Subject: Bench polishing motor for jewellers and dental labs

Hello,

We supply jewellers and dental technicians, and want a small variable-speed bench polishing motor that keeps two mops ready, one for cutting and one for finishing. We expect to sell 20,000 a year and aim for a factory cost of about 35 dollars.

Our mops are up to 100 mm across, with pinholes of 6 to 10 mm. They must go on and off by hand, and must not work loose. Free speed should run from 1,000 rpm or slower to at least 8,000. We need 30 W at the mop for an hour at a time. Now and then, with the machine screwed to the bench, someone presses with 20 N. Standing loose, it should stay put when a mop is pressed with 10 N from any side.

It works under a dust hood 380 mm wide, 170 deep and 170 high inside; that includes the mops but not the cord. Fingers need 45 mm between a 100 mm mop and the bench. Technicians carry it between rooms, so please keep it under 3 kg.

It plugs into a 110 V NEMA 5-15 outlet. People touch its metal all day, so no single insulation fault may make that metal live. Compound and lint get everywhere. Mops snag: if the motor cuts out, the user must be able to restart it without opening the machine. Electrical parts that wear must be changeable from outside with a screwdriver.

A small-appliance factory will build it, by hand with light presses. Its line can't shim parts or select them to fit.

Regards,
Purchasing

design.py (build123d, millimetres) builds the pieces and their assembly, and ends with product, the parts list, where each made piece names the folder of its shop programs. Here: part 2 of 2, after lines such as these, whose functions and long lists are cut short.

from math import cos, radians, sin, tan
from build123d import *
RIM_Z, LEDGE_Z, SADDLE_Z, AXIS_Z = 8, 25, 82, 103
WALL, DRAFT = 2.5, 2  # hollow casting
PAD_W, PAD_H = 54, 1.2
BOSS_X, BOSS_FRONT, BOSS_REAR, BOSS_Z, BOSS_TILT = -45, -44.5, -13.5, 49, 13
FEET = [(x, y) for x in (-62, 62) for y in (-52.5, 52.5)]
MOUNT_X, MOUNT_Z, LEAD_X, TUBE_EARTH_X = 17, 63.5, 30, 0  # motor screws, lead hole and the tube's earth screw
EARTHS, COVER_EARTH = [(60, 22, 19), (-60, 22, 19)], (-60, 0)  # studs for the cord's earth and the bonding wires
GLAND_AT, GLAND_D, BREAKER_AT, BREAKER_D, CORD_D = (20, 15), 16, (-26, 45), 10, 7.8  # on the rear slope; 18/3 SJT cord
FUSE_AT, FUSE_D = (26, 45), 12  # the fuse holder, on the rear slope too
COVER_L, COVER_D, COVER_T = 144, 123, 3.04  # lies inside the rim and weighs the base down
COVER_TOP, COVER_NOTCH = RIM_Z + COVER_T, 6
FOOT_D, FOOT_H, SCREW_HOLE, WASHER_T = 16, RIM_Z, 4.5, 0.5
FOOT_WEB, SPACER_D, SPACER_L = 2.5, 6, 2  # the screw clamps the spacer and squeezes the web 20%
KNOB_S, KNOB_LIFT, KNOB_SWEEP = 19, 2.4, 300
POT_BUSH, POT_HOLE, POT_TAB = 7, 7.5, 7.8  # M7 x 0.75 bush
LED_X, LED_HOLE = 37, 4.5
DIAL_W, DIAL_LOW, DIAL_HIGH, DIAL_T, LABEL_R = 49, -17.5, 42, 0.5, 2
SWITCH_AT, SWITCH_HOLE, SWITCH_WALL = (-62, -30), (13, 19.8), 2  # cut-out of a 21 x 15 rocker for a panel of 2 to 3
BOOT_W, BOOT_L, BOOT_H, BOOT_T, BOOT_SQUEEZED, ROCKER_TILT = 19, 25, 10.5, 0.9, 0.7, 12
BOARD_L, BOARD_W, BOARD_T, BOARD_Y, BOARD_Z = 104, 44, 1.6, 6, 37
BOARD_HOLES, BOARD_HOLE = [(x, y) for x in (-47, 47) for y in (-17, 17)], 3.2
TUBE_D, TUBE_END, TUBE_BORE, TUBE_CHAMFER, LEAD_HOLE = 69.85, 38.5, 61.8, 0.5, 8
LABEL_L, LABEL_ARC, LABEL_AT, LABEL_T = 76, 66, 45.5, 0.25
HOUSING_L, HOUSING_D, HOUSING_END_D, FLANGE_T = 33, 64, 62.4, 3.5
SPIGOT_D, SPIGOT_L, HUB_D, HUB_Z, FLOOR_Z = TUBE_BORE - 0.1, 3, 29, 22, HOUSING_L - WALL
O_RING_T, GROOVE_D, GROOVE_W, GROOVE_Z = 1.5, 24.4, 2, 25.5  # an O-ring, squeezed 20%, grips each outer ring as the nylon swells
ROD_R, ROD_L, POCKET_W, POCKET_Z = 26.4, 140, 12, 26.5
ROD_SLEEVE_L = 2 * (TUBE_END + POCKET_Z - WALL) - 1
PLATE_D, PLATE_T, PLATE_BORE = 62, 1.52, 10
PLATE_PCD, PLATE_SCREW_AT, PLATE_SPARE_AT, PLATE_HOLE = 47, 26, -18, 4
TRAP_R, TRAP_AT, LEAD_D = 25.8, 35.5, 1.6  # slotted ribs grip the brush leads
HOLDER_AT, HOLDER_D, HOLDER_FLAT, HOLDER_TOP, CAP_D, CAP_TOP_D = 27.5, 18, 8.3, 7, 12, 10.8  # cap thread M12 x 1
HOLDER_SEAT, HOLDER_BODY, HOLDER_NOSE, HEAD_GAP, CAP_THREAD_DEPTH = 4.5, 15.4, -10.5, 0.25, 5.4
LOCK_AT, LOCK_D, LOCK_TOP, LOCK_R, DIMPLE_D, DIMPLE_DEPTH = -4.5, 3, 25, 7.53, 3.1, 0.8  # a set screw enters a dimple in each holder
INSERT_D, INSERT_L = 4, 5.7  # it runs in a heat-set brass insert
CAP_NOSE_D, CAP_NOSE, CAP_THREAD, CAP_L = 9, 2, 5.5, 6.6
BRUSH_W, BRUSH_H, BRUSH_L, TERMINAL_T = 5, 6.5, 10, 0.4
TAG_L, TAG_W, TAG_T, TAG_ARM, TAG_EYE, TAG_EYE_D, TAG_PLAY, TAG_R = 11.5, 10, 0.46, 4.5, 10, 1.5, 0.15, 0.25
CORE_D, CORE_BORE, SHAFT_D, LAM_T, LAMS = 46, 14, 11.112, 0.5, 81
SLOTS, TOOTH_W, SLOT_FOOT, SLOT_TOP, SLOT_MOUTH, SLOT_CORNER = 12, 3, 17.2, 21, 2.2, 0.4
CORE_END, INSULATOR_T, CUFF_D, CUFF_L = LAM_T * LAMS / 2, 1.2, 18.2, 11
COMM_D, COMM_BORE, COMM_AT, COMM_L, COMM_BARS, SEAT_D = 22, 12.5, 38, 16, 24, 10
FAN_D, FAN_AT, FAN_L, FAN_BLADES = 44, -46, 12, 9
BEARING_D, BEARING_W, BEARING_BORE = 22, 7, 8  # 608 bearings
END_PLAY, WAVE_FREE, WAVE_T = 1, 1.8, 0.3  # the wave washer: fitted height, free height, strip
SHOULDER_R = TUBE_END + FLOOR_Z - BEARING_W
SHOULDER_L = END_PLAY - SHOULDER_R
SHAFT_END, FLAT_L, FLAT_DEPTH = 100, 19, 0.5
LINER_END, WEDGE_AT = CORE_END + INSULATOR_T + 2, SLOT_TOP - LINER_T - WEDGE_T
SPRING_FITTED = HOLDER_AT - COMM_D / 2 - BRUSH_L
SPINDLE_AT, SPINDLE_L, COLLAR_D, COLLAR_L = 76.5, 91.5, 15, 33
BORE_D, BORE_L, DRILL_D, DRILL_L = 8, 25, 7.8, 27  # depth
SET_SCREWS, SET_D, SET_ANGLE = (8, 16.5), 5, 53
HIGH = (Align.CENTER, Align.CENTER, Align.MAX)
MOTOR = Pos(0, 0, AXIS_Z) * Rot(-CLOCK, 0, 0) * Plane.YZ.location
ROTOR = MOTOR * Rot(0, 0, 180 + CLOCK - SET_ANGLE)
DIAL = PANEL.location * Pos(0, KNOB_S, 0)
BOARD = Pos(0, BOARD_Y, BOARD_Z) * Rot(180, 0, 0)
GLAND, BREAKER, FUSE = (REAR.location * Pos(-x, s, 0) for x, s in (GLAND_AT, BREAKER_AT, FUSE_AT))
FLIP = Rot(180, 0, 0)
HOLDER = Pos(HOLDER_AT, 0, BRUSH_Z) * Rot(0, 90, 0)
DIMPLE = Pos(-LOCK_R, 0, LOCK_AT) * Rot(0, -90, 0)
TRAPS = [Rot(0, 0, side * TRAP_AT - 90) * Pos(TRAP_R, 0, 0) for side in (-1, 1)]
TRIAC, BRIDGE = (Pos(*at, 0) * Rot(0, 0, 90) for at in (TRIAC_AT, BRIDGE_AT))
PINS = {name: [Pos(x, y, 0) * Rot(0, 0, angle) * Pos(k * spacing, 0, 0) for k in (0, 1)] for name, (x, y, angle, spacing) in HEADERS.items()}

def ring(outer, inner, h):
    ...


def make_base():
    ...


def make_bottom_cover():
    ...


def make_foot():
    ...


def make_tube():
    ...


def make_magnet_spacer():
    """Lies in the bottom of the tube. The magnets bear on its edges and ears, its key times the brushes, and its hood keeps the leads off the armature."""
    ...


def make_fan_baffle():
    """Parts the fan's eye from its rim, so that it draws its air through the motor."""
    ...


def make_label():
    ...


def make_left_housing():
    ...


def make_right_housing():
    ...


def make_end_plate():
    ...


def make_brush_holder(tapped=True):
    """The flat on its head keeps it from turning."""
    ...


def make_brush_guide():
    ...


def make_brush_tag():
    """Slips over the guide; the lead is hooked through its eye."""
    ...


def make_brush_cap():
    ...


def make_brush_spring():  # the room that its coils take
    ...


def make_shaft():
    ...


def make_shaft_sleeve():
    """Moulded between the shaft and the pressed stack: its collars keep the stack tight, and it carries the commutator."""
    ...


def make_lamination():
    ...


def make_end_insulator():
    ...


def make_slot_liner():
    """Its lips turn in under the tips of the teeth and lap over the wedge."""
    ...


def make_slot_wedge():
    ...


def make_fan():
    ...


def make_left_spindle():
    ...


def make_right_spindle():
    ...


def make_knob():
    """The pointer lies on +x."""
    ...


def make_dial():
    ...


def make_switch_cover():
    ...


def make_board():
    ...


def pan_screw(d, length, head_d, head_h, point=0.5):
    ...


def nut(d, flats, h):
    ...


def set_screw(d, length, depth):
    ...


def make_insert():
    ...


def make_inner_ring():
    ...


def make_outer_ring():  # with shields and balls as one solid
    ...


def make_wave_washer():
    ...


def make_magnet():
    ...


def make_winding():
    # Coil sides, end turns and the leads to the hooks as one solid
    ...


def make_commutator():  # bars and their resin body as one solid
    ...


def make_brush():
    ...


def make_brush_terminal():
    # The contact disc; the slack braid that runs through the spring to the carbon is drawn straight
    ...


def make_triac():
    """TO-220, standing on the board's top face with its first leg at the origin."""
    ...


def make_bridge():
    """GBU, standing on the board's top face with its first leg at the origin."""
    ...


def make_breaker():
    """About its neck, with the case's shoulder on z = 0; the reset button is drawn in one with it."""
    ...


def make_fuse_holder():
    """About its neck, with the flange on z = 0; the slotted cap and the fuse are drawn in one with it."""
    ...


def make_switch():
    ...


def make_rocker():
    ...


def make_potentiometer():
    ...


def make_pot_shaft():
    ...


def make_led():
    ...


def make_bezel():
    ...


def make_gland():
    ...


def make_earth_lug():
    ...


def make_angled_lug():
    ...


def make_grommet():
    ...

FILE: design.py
def make_plug():
    """NEMA 5-15P; the cord enters at the origin and the blades point along +x."""
    with BuildPart() as plug:
        for x, w, h in ((0, 11, 11), (14, 14, 14), (22, 25, 22), (36, 25, 22)):
            with BuildSketch(Plane.YZ.offset(x)):
                RectangleRounded(w, h, 4)
        loft(ruled=True)
        with Locations([(44, y, -4) for y in (-6.35, 6.35)]):
            Box(16, 1.5, 6.35)
        with Locations((46, 0, 7.9)):
            Cylinder(2.38, 20, rotation=(0, 90, 0))
    return plug.part


if __name__ == "__main__":
    # The end frames have z outward, from the end of the tube; a brush frame has z outward, from the top of the guide
    right, left = MOTOR * Pos(0, 0, TUBE_END), MOTOR * Rot(0, 180, 0) * Pos(0, 0, TUBE_END)
    ends, brushes = (left, right), [right * Rot(0, 0, a) * HOLDER for a in (180, 0)]
    tags = [at * Pos(0, 0, HOLDER_NOSE - TAG_T) * Rot(0, 0, a) for at, a in zip(brushes, (0, 180))]
    spindles = [ROTOR * turn * Pos(0, 0, SPINDLE_AT) for turn in (FLIP, Rot())]
    bearings = [ROTOR * Pos(0, 0, z) for z in (SHOULDER_L - BEARING_W, SHOULDER_R)]
    tube_at = Pos(0, 0, AXIS_Z) * Plane.YZ.location
    switch_at, pot_at = Pos(*SWITCH_AT, BOSS_Z + BOOT_SQUEEZED), DIAL * Pos(0, 0, -WALL)
    pointer = Rot(0, 0, 90 + KNOB_SWEEP / 2)
    leds = [DIAL * Pos(x, 0, 0) for x in (-LED_X, LED_X)]
    soles = [Pos(x, y, FOOT_H) * FLIP for x, y in FEET]
    mounts = [Pos(x, 0, MOUNT_Z) * FLIP for x in (-MOUNT_X, MOUNT_X)]
    earth, bond = [Pos(at) * FLIP * Rot(0, 0, 180) for at in EARTHS]
    cover_earth, tube_earth = Pos(*COVER_EARTH, COVER_TOP), Pos(TUBE_EARTH_X, 0, AXIS_Z - TUBE_D / 2) * FLIP
    pockets = [end * Pos(0, y, POCKET_Z) for end in ends for y in (ROD_R, -ROD_R)]
    board_seats, breaker_at = [BOARD * Pos(x, y, BOARD_T) for x, y in BOARD_HOLES], BREAKER * Pos(0, 0, -WALL)
    on_washer, on_lug, plug_at = Pos(0, 0, WASHER_T), Pos(0, 0, WASHER_T + 0.8), Pos(62, 132, 11)
    bushing_at = Pos(LEAD_X, 0, AXIS_Z - TUBE_D / 2)
    lamination, liner, wedge, insulator = make_lamination(), make_slot_liner(), make_slot_wedge(), make_end_insulator()
    magnet, plate = make_magnet(), make_end_plate()
    m4x10, m4x12 = pan_screw(4, 10, 8, 3.1), pan_screw(4, 12, 8, 3.1)
    m3_washer, m4_washer = ring(7, 3.2, WASHER_T), ring(9, 4.3, WASHER_T)  # spring and toothed washers are drawn flat

    assembly = Compound(children=[
        Pos() * make_base(),  # Base-1
        Pos(0, 0, FOOT_H) * make_bottom_cover(),  # Bottom cover-1
        *[at * make_foot() for at in soles],  # Foot
        *[at * ring(SPACER_D, 4.3, SPACER_L) for at in soles],  # Foot spacer
        *[at * Pos(0, 0, SPACER_L) * m4_washer for at in soles],  # Foot washer
        *[at * Pos(0, 0, SPACER_L) * on_washer * m4x12 for at in soles],  # Foot screw
        tube_at * make_tube(),  # Motor tube-1
        tube_at * Rot(0, 0, 180 - LABEL_AT) * make_label(),  # Label-1
        tube_at * make_magnet_spacer(),  # Magnet spacer-1
        *[MOTOR * Rot(0, 0, a) * magnet for a in (0, 180)],  # Magnet
        left * make_fan_baffle(),  # Fan baffle-1
        bushing_at * make_grommet(),  # Lead bushing-1
        *[at * m4_washer for at in mounts],  # Spring washer
        *[at * on_washer * m4x10 for at in mounts],  # Motor screw
        left * make_left_housing(),  # Left housing-1
        right * make_right_housing(),  # Right housing-1
        *[end * Pos(0, 0, GROOVE_Z + GROOVE_W / 2) * Torus((BEARING_D + O_RING_T) / 2, O_RING_T / 2) for end in ends],  # Bearing O-ring
        *[MOTOR * Pos(0, y, ROD_L / 2) * Cylinder(2, ROD_L, align=HIGH) for y in (ROD_R, -ROD_R)],  # Tie rod
        *[MOTOR * Pos(0, y, -ROD_SLEEVE_L / 2) * ring(4.9, 4.1, ROD_SLEEVE_L) for y in (ROD_R, -ROD_R)],  # Rod sleeving
        *[at * m4_washer for at in pockets],  # Tie washer
        *[at * on_washer * nut(4, 7, 3.2) for at in pockets],  # Tie nut
        *[end * Pos(0, 0, HOUSING_L) * plate for end in ends],  # End plate
        *[end * Rot(0, 0, PLATE_SCREW_AT + a) * Pos(PLATE_PCD / 2, 0, HOUSING_L + PLATE_T) * pan_screw(3.5, 9.5, 6.6, 2.9, 2.8) for end in ends for a in (0, 180)],  # Plate screw
        *[at * make_brush_holder() for at in brushes],  # Brush holder
        *[at * make_brush_guide() for at in brushes],  # Brush guide
        *[at * make_brush_tag() for at in tags],  # Brush tag
        *[right * Rot(0, 0, a) * Pos(HOLDER_AT + LOCK_AT, 0, LOCK_TOP) * make_insert() for a in (180, 0)],  # Holder insert
        *[at * DIMPLE * Pos(0, 0, 8 - DIMPLE_DEPTH - 0.24) * set_screw(LOCK_D, 8, 3.1) for at in brushes],  # Holder screw
        *[at * Pos(0, 0, -SPRING_FITTED) * make_brush() for at in brushes],  # Brush
        *[at * Pos(0, 0, -SPRING_FITTED) * make_brush_spring() for at in brushes],  # Brush spring
        *[at * make_brush_terminal() for at in brushes],  # Brush terminal
        *[at * Pos(0, 0, TERMINAL_T) * Rot(0, 0, -63) * make_brush_cap() for at in brushes],  # Brush cap
        ROTOR * make_shaft(),  # Shaft-1
        ROTOR * make_shaft_sleeve(),  # Shaft sleeve-1
        *[ROTOR * Pos(0, 0, k * LAM_T - CORE_END) * lamination for k in range(LAMS)],  # Lamination
        *[ROTOR * turn * Pos(0, 0, CORE_END) * insulator for turn in (FLIP, Rot())],  # End insulator
        *[ROTOR * Rot(0, 0, k * 360 / SLOTS) * liner for k in range(SLOTS)],  # Slot liner
        *[ROTOR * Rot(0, 0, k * 360 / SLOTS) * Pos(WEDGE_AT, 0, 0) * Rot(0, 90, 0) * wedge for k in range(SLOTS)],  # Slot wedge
        ROTOR * make_winding(),  # Winding-1
        ROTOR * Pos(0, 0, COMM_AT) * make_commutator(),  # Commutator-1
        ROTOR * Pos(0, 0, FAN_AT - FAN_L) * make_fan(),  # Fan-1
        *[at * make_inner_ring() for at in bearings],  # Inner ring
        *[at * make_outer_ring() for at in bearings],  # Outer ring
        left * Pos(0, 0, FLOOR_Z - (END_PLAY + WAVE_FREE) / 2) * make_wave_washer(),  # Wave washer-1
        spindles[0] * make_left_spindle(),  # Left spindle-1
        spindles[1] * make_right_spindle(),  # Right spindle-1

        *[at * Pos(BORE_D / 2 - FLAT_DEPTH + 4, 0, z) * Rot(0, 90, 0) * set_screw(SET_D, 4, 1.56) for at in spindles for z in SET_SCREWS],  # Set screw
        DIAL * Pos(0, 0, PAD_H) * make_dial(),  # Dial-1
        pot_at * make_potentiometer(),  # Potentiometer-1
        pot_at * pointer * make_pot_shaft(),  # Potentiometer shaft-1
        DIAL * Pos(0, 0, PAD_H + DIAL_T) * nut(7, 10, 2),  # Potentiometer nut-1
        DIAL * Pos(0, 0, KNOB_LIFT) * pointer * make_knob(),  # Knob-1
        *[at * make_bezel() for at in leds],  # Indicator bezel
        *[at * Pos(0, 0, -WALL - 1) * make_led() for at in leds],  # Indicator LED
        switch_at * make_switch(),  # Switch-1
        switch_at * Rot(-ROCKER_TILT, 0, 0) * make_rocker(),  # Rocker-1
        Pos(*SWITCH_AT, BOSS_Z) * make_switch_cover(),  # Switch cover-1
        BOARD * make_board(),  # Control board-1
        BOARD * TRIAC * Pos(0, 0, BOARD_T) * make_triac(),  # Triac-1
        BOARD * BRIDGE * Pos(0, 0, BOARD_T) * make_bridge(),  # Bridge rectifier-1
        *[at * m3_washer for at in board_seats],  # Small washer
        *[at * on_washer * pan_screw(3, 8, 5.6, 2.4) for at in board_seats],  # Board screw
        breaker_at * make_breaker(),  # Circuit breaker-1
        BREAKER * nut(BREAKER_D, 14, 2.5),  # Breaker nut-1
        FUSE * make_fuse_holder(),  # Fuse holder-1
        FUSE * Pos(0, 0, -WALL - 3) * nut(FUSE_D, 15, 3),  # Fuse nut-1
        *[at * ring(8, 4.3, WASHER_T) for at in (earth, bond, cover_earth, tube_earth)],  # Toothed washer
        *[at * on_washer * make_earth_lug() for at in (earth, bond, cover_earth)],  # Earth lug
        *[at * m4x10 for at in (earth * on_lug, bond * on_lug, cover_earth * FLIP * Pos(0, 0, COVER_T))],  # Earth screw
        cover_earth * on_lug * nut(4, 7, 3.2),  # Earth nut-1
        tube_earth * on_washer * make_angled_lug(),  # Angled lug-1
        tube_earth * on_lug * pan_screw(4, 6, 8, 3.1),  # Tube earth screw-1

        GLAND * make_gland(),  # Cord gland-1
        GLAND * Pos(0, 0, -WALL - 5) * nut(GLAND_D, 22, 5),  # Gland nut-1
        plug_at * make_plug(),  # Plug-1
    ])

    def point(frame, x=0, y=0, z=0):
        return list((frame * Pos(x, y, z)).position)

    def way(frame, sign=1):
        return list(sign * frame.z_axis.direction)

    def copies(name, count):
        return [f"{name}-{k + 1}" for k in range(count)]

    def put(names, come_from, travel, **more):
        return {"put": [names] if isinstance(names, str) else names, "from": come_from, "travel": travel, **more}

    def wire(colour, *points, d=1.6):
        return {"d": d, "finish": f"{colour} plastic", "through": [["frame", list(p)] for p in points]}

    def pin(name, k):
        """The last two points of a wire that is plugged on pin k of a header; the plugs are left out."""
        return [point(BOARD * PINS[name][k - 1], z=BOARD_T + z) for z in (17, 0)]

    def made(folder, material, finish, **more):
        return {"folder": folder, "material": material, "finish": finish, **more}

    def bought(name, material, finish, **more):
        return {"bought": name, "material": material, "finish": finish, **more}

    def thread(male, d, pitch, start, end):
        return {"male": male, "d": d, "pitch": pitch, "from": start, "to": end}

    LEFT, RIGHT, UP, DOWN = [-1, 0, 0], [1, 0, 0], [0, 0, 1], [0, 0, -1]
    WHITE, GREEN, BLUE = "#d5d8cd paint", "#0b7a48 plastic", "#18a8e8 plastic"
    laminations, liners, wedges, panel_out = copies("Lamination", LAMS), copies("Slot liner", SLOTS), copies("Slot wedge", SLOTS), way(DIAL)
    cord_end = point(GLAND, z=-9)
    SWITCH, POT, BRUSH = "rocker switch 21 x 15, 250 V 6 A", "potentiometer 250k linear with switch, 16 mm, 250 V, insulating splined shaft 6 x 20", "carbon brush 5 x 6.5 x 10, bevelled, with pigtail and terminal"

    product = {
        "name": "Variable-speed bench polishing motor",
        "yearly": 20000,
        "pieces": {
            "Base": made("base", "aluminium A380", WHITE),
            "Bottom cover": made("bottom_cover", "galvanised steel DX51D", "zinc steel"),
            "Foot": made("foot", "rubber NBR", "black rubber"),
            "Motor tube": made("motor_tube", "mild steel S235", WHITE),
            "Magnet spacer": made("magnet_spacer", "PA6-GF30 V0", "black plastic"),
            "Fan baffle": made("fan_baffle", "PA6-GF30 V0", "black plastic"),
            "Label": made("label", "PET", BLUE),
            "Left housing": made("left_housing", "PA6-GF30 V0", GREEN),
            "Right housing": made("right_housing", "PA6-GF30 V0", GREEN),
            "End plate": made("end_plate", "steel DC01", "black paint"),
            "Brush holder": made("brush_holder", "bakelite", "black plastic", threads=[thread(False, CAP_D, 1, [0, 0, HOLDER_TOP], [0, 0, HOLDER_TOP - CAP_THREAD_DEPTH])]),
            "Brush guide": made("brush_guide", "brass C260", "brass"),
            "Brush tag": made("brush_tag", "brass C260", "brass"),
            "Brush spring": made("brush_spring", "spring steel", "steel"),
            "Brush cap": made("brush_cap", "bakelite", "black plastic", threads=[thread(True, CAP_D, 1, [0, 0, CAP_NOSE], [0, 0, CAP_THREAD])]),
            "Shaft": made("shaft", "steel C45", "steel"),
            "Shaft sleeve": made("shaft_sleeve", "bakelite", "brown plastic"),
            "Lamination": made("lamination", "electrical steel M400-50A", "steel"),
            "End insulator": made("end_insulator", "PA6-GF30 V0", "#e8e2c8 plastic"),
            "Slot liner": made("slot_liner", "PET", "white plastic"),
            "Slot wedge": made("slot_wedge", "PET", "white plastic"),
            "Fan": made("fan", "PA6-GF30", "black plastic"),
            "Left spindle": made("left_spindle", "free-cutting steel 11SMnPb30", "blackened steel"),
            "Right spindle": made("right_spindle", "free-cutting steel 11SMnPb30", "blackened steel"),
            "Dial": made("dial", "PET", BLUE),
            "Knob": made("knob", "ABS", "black plastic"),
            "Switch cover": made("switch_cover", "silicone", "clear"),
            "Control board": made("control_board", "FR4", "green plastic"),
            "Foot screw": {"bought": "ISO7045 M4x12"},
            "Foot washer": {"bought": "DIN137 M4"},
            "Foot spacer": bought("spacer 6 x 4.3 x 2", "steel", "zinc steel"),
            "Motor screw": {"bought": "ISO7045 M4x10"},
            "Spring washer": {"bought": "DIN137 M4"},
            "Tie rod": {"bought": f"ROD M4x{ROD_L}"},
            "Rod sleeving": bought("silicone-glass insulating sleeving 4 x 0.4, 2.5 kV", "silicone", "white plastic"),
            "Tie washer": {"bought": "DIN137 M4"},
            "Tie nut": {"bought": "ISO4032 M4"},
            "Plate screw": {"bought": "TAPPING 3.5x9.5"},
            "Set screw": {"bought": "ISO4026 M5x4", "finish": "blackened steel"},  # with a locking patch
            "Small washer": {"bought": "DIN137 M3"},
            "Board screw": {"bought": "ISO7045 M3x8"},
            "Holder insert": {"bought": f"INSERT M{LOCK_D}x{INSERT_L}"},
            "Holder screw": {"bought": "ISO4026 M3x8"},
            "Earth screw": {"bought": "ISO7045 M4x10"},
            "Earth nut": {"bought": "ISO4032 M4"},
            "Tube earth screw": {"bought": "ISO7045 M4x6"},
            "Inner ring": {"bought": "BEARING 608"},
            "Outer ring": {"bought": "BEARING 608"},
            "Bearing O-ring": {"bought": f"ORING {BEARING_D}x{O_RING_T}", "material": "rubber NBR"},
            "Indicator LED": {"bought": "LED 3", "finish": "clear"},
            "Cord gland": {"bought": "GLAND M16", "finish": "black plastic"},
            "Gland nut": bought("gland lock nut M16 x 1.5", "PA6", "black plastic", threads=[thread(False, GLAND_D, 1.5, [0, 0, 0], [0, 0, 5])]),
            "Toothed washer": bought("toothed lock washer DIN 6798 M4", "spring steel", "zinc steel"),
            "Earth lug": bought("ring terminal M4", "brass", "zinc steel"),
            "Angled lug": bought("ring terminal M4, bent 90 degrees", "brass", "zinc steel"),
            "Wave washer": bought(f"bearing preload wave washer 21.5 x 17 x {WAVE_T}, free height {WAVE_FREE}", "spring steel", "steel", flexible=True),
            "Magnet": bought("ferrite arc magnet Y30H-2, R30.86 x R23.5 x 46", "ferrite", "dark grey paint", grams=102),
            "Lead bushing": bought("rubber cable grommet for an 8 mm hole, bore 3.2", "rubber", "black rubber"),
            "Winding": bought("enamelled copper wire 0.425, class F, 24 coils of 18 turns", "copper", "copper", grams=105),
            "Commutator": bought("hook commutator 22 x 12.5 x 16, 24 bars", "copper", "copper", grams=20),
            "Brush": bought(BRUSH, "carbon", "dark grey paint", grams=0.6),
            "Brush terminal": bought(BRUSH, "brass", "brass"),
            "Potentiometer": bought(POT, "steel", "zinc steel", grams=9, threads=[thread(True, 7, 0.75, [0, 0, 0], [0, 0, POT_BUSH])]),
            "Potentiometer shaft": bought(POT, "PA6", "black plastic"),
            "Potentiometer nut": bought("panel nut M7 x 0.75", "steel", "zinc steel", threads=[thread(False, 7, 0.75, [0, 0, 0], [0, 0, 2])]),
            "Indicator bezel": bought("push-in bezel for a 3 mm lamp", "PA6", "black plastic"),
            "Switch": bought(SWITCH, "PA6", "black plastic"),
            "Rocker": bought(SWITCH, "PA6", "#d8322c plastic"),
            "Triac": bought("triac BTA16-600CW, insulated TO-220", "epoxy", "black plastic", grams=2),
            "Bridge rectifier": bought("bridge rectifier GBU6J, 6 A 600 V", "epoxy", "black plastic", grams=4),
            "Circuit breaker": bought("thermal circuit breaker 1.5 A 250 V, push to reset, M10 neck", "PA6", "black plastic", grams=12,
                                      threads=[thread(True, BREAKER_D, 1, [0, 0, 0], [0, 0, 8])]),
            "Breaker nut": bought("panel nut M10 x 1", "steel", "zinc steel", threads=[thread(False, BREAKER_D, 1, [0, 0, 0], [0, 0, 2.5])]),
            "Fuse holder": bought("shock-safe panel fuse holder 5 x 20, 250 V 10 A, screwdriver cap, M12 neck, with its fuse", "PA6", "black plastic", grams=6,
                                  threads=[thread(True, FUSE_D, 1, [0, 0, 0], [0, 0, -10])]),
            "Fuse nut": bought("panel nut M12 x 1", "PA6", "black plastic", threads=[thread(False, FUSE_D, 1, [0, 0, 0], [0, 0, 3])]),
            "Plug": bought("mains plug NEMA 5-15P on an 18/3 SJT cord", "PVC", "black plastic", grams=40),
        },
        "bodies": {
            "frame": ["Base-1"],
            "rotor": ["Shaft-1", "Shaft sleeve-1", *laminations, *liners, *wedges, *copies("End insulator", 2), "Winding-1", "Commutator-1", "Fan-1", *copies("Inner ring", 2),
                      "Left spindle-1", "Right spindle-1", *copies("Set screw", 4)],
            "knob": ["Potentiometer shaft-1", "Knob-1"],
            "rocker": ["Rocker-1"],
        },
        "joins": [
            *[[name, "Shaft-1", "press"] for name in ("Fan-1", *copies("Inner ring", 2))],
            *[["Shaft sleeve-1", name, "overmould"] for name in ("Shaft-1", *laminations)],
            ["Commutator-1", "Shaft sleeve-1", "glue"], ["Outer ring-2", "Right housing-1", "press"],
            *[[name, "Winding-1", "glue"] for name in (*liners, *wedges, *copies("End insulator", 2))],  # held by the coils and their baked varnish
            ["Winding-1", "Commutator-1", "weld"],  # each of the 24 coils is fused in its hook
            *[[name, "Motor tube-1", "glue"] for name in ("Magnet-1", "Magnet-2", "Label-1")],
            ["Lead bushing-1", "Motor tube-1", "snap"],
            *[join for k in (1, 2) for join in (
                [f"Brush holder-{k}", f"Brush guide-{k}", "overmould"], [f"Brush tag-{k}", f"Brush guide-{k}", "solder"],
                [f"Holder insert-{k}", "Right housing-1", "press"],  # pressed in hot, so that the nylon flows into its knurl; drawn plain
                [f"Indicator bezel-{k}", "Base-1", "snap"], [f"Indicator LED-{k}", f"Indicator bezel-{k}", "press"])],
            ["Triac-1", "Control board-1", "solder"], ["Bridge rectifier-1", "Control board-1", "solder"],
            ["Dial-1", "Base-1", "glue"], ["Switch-1", "Base-1", "snap"],
            ["Knob-1", "Potentiometer shaft-1", "press"],  # the halves of the split shaft are spread, and spring into the splines
        ],
        "joints": [
            {"name": "spin", "type": "hinge", "on": "frame", "moves": "rotor", "at": [0, 0, AXIS_Z], "axis": RIGHT},
            {"name": "speed", "type": "hinge", "on": "frame", "moves": "knob", "at": point(DIAL), "axis": way(DIAL, -1), "range": [0, KNOB_SWEEP],
             "holds_by": ["Potentiometer-1", "Potentiometer shaft-1"]},
            {"name": "power", "type": "hinge", "on": "frame", "moves": "rocker", "at": point(switch_at), "axis": RIGHT, "range": [0, 2 * ROCKER_TILT],
             "holds_by": ["Switch-1", "Rocker-1"]},
        ],
        "cables": [
            wire("black", cord_end, point(GLAND, z=33), (22, 104, 42), (24, 124, 16), (42, 132, 10), point(plug_at), d=CORD_D),  # 1.5 m long
            wire("black", cord_end, (12, 38, 34), (12, 28, 44), (15, 10, 42), point(FUSE, 0, -3.5, -38), point(FUSE, 0, -3.5, -32)),
            wire("black", point(FUSE, 0, 3.5, -32), point(FUSE, 0, 3.5, -38), (12, 1, 48), (-6, 2, 50), point(breaker_at, -6, 0, -37), point(breaker_at, -6, 0, -32)),
            wire("black", point(breaker_at, 6, 0, -32), point(breaker_at, 6, 0, -37), (-40, -21, 42), (-50, -23, 25), point(switch_at, 0, 7, -26), point(switch_at, 0, 7, -17)),
            wire("black", point(switch_at, 0, 0, -17), point(switch_at, 0, 0, -26), (-52, -18, 17), *pin("mains", 1)),
            wire("white", cord_end, (10, 42, 19), (-36, 36, 14), *pin("mains", 2)),
            # The earth core lies in a loop, so that it is the last to come taut if the cord slips
            wire("#3fa535", cord_end, (24, 36, 32), (33, 34, 44), (42, 38, 38), (38, 44, 22), (42, 53, 15), (54, 45, 16), point(earth, 0, 13, 2)),
            wire("#3fa535", point(bond, 0, 13, 2), (-54, 44, 15), (-42, 42, 13), (-44, 24, 13), (-56, 19, 13), point(cover_earth, 0, 13, 2)),
            wire("#3fa535", point(bond, 0, 13, 2), (-52, 42, 18), (-42, 34, 32), (-22, 30, 42), (0, -6, 48), point(tube_earth, 0, 5.7, 9.5)),
            # Each brush lead runs from its tag through the slotted rib and under the hood; the red one is plus, and turns the front of the mops downward
            *[wire(colour, point(tag, 0, TAG_EYE, 0), *(point(right * TRAPS[k - 1], 0, side * along, 0.5) for along in (2.5, -2.5)), *round_rod,
                   point(bushing_at, 4, y, 7.5), point(bushing_at, 0, y, 6), point(bushing_at, 0, y, -6), (32, -8, 50), (37 + y, -22, 38), (42 + y, -16, 19), *pin("motor", k), d=LEAD_D)
              for k, (colour, tag, side, y, round_rod) in enumerate((("red", tags[0], -1, 0.8, [point(right, -5, -24, 0), point(right, 0, -22.8, 0), point(right, 5.5, -25.5, -1)]),
                                                                     ("black", tags[1], 1, -0.8, [point(right, 7, -26.5, -2)])), 1)],
            # The wiper is strapped to the slow end of the track
            wire("yellow", point(pot_at, -5, -15, -3), point(pot_at, -2.5, -17, -3), point(pot_at, 0, -15, -3), d=1.2),
            *[wire("yellow", point(pot_at, x, -15, -3), (x, -42, 20), (x + 8, -20, 15), *pin("speed", k), d=1.2) for k, x in enumerate((0, 5), 1)],
            *[wire("brown", point(pot_at, x, 0, -19), (x - 4, -22, 22), *pin("off", k), d=1.2) for k, x in enumerate((-4, 4), 1)],
            *[wire(colour, point(at, x, 0, -WALL - 5), point(at, x, -4, -WALL - 18), *pin(f"{side} lamp", k), d=1.2)
              for at, side in zip(leds, ("left", "right")) for k, x, colour in ((1, -1.25, "blue"), (2, 1.25, "red"))],
        ],
        "order": [
            # The sheets are stacked on bars in their slots and pressed together; the sleeve is then moulded between them and the shaft
            {"group": "stack", "steps": [{"put": laminations[:1]}, *[put(name, RIGHT, 5) for name in laminations[1:]]]},
            {"group": "armature", "steps": [
                {"put": ["@stack"]}, put("Shaft-1", RIGHT, 125), put("Shaft sleeve-1", RIGHT, 125),
                put("End insulator-1", LEFT, 85), put("End insulator-2", RIGHT, 85), put(liners, LEFT, 60), put("Commutator-1", RIGHT, 65),
                {"put": ["Winding-1"], "in_place": "wound"}, put(wedges, LEFT, 60),  # then varnished, skimmed and balanced
                put(["Inner ring-2", "Outer ring-2"], RIGHT, 45)]},
            # A holder is moulded round its guide, and a brush comes with its spring on the braid
            *[{"group": f"holder {k}", "steps": [{"put": [f"Brush guide-{k}"]}, put(f"Brush holder-{k}", way(at), 20)]} for k, at in enumerate(brushes, 1)],
            *[{"group": f"brush {k}", "steps": [{"put": [f"Brush-{k}"]}, put(f"Brush spring-{k}", way(at), 10), put(f"Brush terminal-{k}", way(at), 10)]}
              for k, at in enumerate(brushes, 1)],
            {"group": "brush end", "steps": [
                {"put": ["Right housing-1"]}, put(copies("Holder insert", 2), RIGHT, 20), put("Bearing O-ring-2", LEFT, 35),
                *[put(f"@holder {k}", way(at), 30) for k, at in enumerate(brushes, 1)], put(copies("Holder screw", 2), RIGHT, 20),
                *[{"put": [f"Brush tag-{k}"], "path": [way(at, -7), [-25, 0, 0]]} for k, at in enumerate(brushes, 1)]]},
            {"group": "fan end", "steps": [{"put": ["Left housing-1"]}, put("Wave washer-1", RIGHT, 40), put("Bearing O-ring-1", RIGHT, 35)]},
            {"group": "field", "steps": [
                {"put": ["Motor tube-1"]}, {"put": ["Magnet spacer-1"], "path": [[0, 0, 5], [70, 0, 0]]},
                put(copies("Magnet", 2), LEFT, 70), put("Lead bushing-1", DOWN, 10)]},
            # The motor is built on its shaft, whose right end stands in the nest and takes the force of pressing on the fan and the left bearing
            {"group": "motor", "steps": [
                {"put": ["@armature"]}, put("@brush end", RIGHT, 70), put("@field", LEFT, 145),
                put("Fan baffle-1", LEFT, 80), put("Fan-1", LEFT, 60), put(["Inner ring-1", "Outer ring-1"], LEFT, 45),
                put(copies("Tie rod", 2), LEFT, 150), put(["Tie washer-3", "Tie washer-4"], RIGHT, 12), put(["Tie nut-3", "Tie nut-4"], RIGHT, 12),
                put(copies("Rod sleeving", 2), LEFT, 140), put("@fan end", LEFT, 70),
                put(copies("Tie washer", 2), LEFT, 12), put(copies("Tie nut", 2), LEFT, 12),
                *[put(name, way(at), 30) for k, at in enumerate(brushes, 1) for name in (f"@brush {k}", f"Brush cap-{k}")],
                put("End plate-1", LEFT, 35), put(["Plate screw-1", "Plate screw-2"], LEFT, 15),
                put("End plate-2", RIGHT, 35), put(["Plate screw-3", "Plate screw-4"], RIGHT, 15)]},
            {"group": "switch", "steps": [{"put": ["Switch-1", "Rocker-1"]}, put("Switch cover-1", UP, 15)]},  # its lip is stretched over the bezel
            {"group": "cover", "steps": [{"put": ["Bottom cover-1"]}, put("Earth screw-3", DOWN, 10),
                                         *[put(name, UP, 10) for name in ("Toothed washer-3", "Earth lug-3", "Earth nut-1")]]},
            {"group": "board", "steps": [{"put": ["Control board-1"]}, put(["Triac-1", "Bridge rectifier-1"], DOWN, 5)]},
            {"put": ["Base-1"]},
            put("Dial-1", panel_out, 10), put("@switch", UP, 25), put(copies("Indicator bezel", 2), panel_out, 10), put(copies("Indicator LED", 2), way(DIAL, -1), 10),
            put(["Potentiometer-1", "Potentiometer shaft-1"], way(DIAL, -1), 28), put("Potentiometer nut-1", panel_out, 25), put("Knob-1", panel_out, 25),
            put("Cord gland-1", way(GLAND), 15), put("Gland nut-1", way(GLAND, -1), 10), {"put": ["Plug-1"], "from": UP, "travel": 30},
            put("Circuit breaker-1", way(BREAKER, -1), 16), put("Breaker nut-1", way(BREAKER), 15),
            put("Fuse holder-1", way(FUSE), 40), put("Fuse nut-1", way(FUSE, -1), 35),
            put("@motor", UP, 30), put(copies("Spring washer", 2), DOWN, 60), put(copies("Motor screw", 2), DOWN, 70),
            *[put(name, DOWN, 70) for name in ("Toothed washer-4", "Angled lug-1", "Tube earth screw-1")],
            *[put(copies(name, 2), DOWN, 25) for name in ("Toothed washer", "Earth lug", "Earth screw")],
            put("@board", DOWN, 35), put(copies("Small washer", 4), DOWN, 35), put(copies("Board screw", 4), DOWN, 40),
            put("@cover", DOWN, 15), *[put(copies(name, 4), DOWN, 20) for name in ("Foot", "Foot spacer", "Foot washer", "Foot screw")],
            put("Label-1", [0, -1, 1], 20), put("Left spindle-1", LEFT, 30), put("Right spindle-1", RIGHT, 30),
            put(copies("Set screw", 4), way(ROTOR * Rot(0, 90, 0)), 10),
        ],
        "show": [
            {"move": {"power": 2 * ROCKER_TILT}, "seconds": 0.5},
            {"light": True, "seconds": 0.3},
            {"move": {"speed": 100, "spin": 540}, "seconds": 1.7, "steady": True},
            {"move": {"speed": KNOB_SWEEP, "spin": 3600}, "seconds": 3.5, "steady": True},
        ],
        "carries": [{"on": ["Right spindle-1"], "newtons": 20}],
        "spec": {"volts": 110, "watts": 110, "loads": [{"joint": "spin", "newton_metres": 2}]},  # a hard snag; a dead stall may reach 4.6 Nm
    }
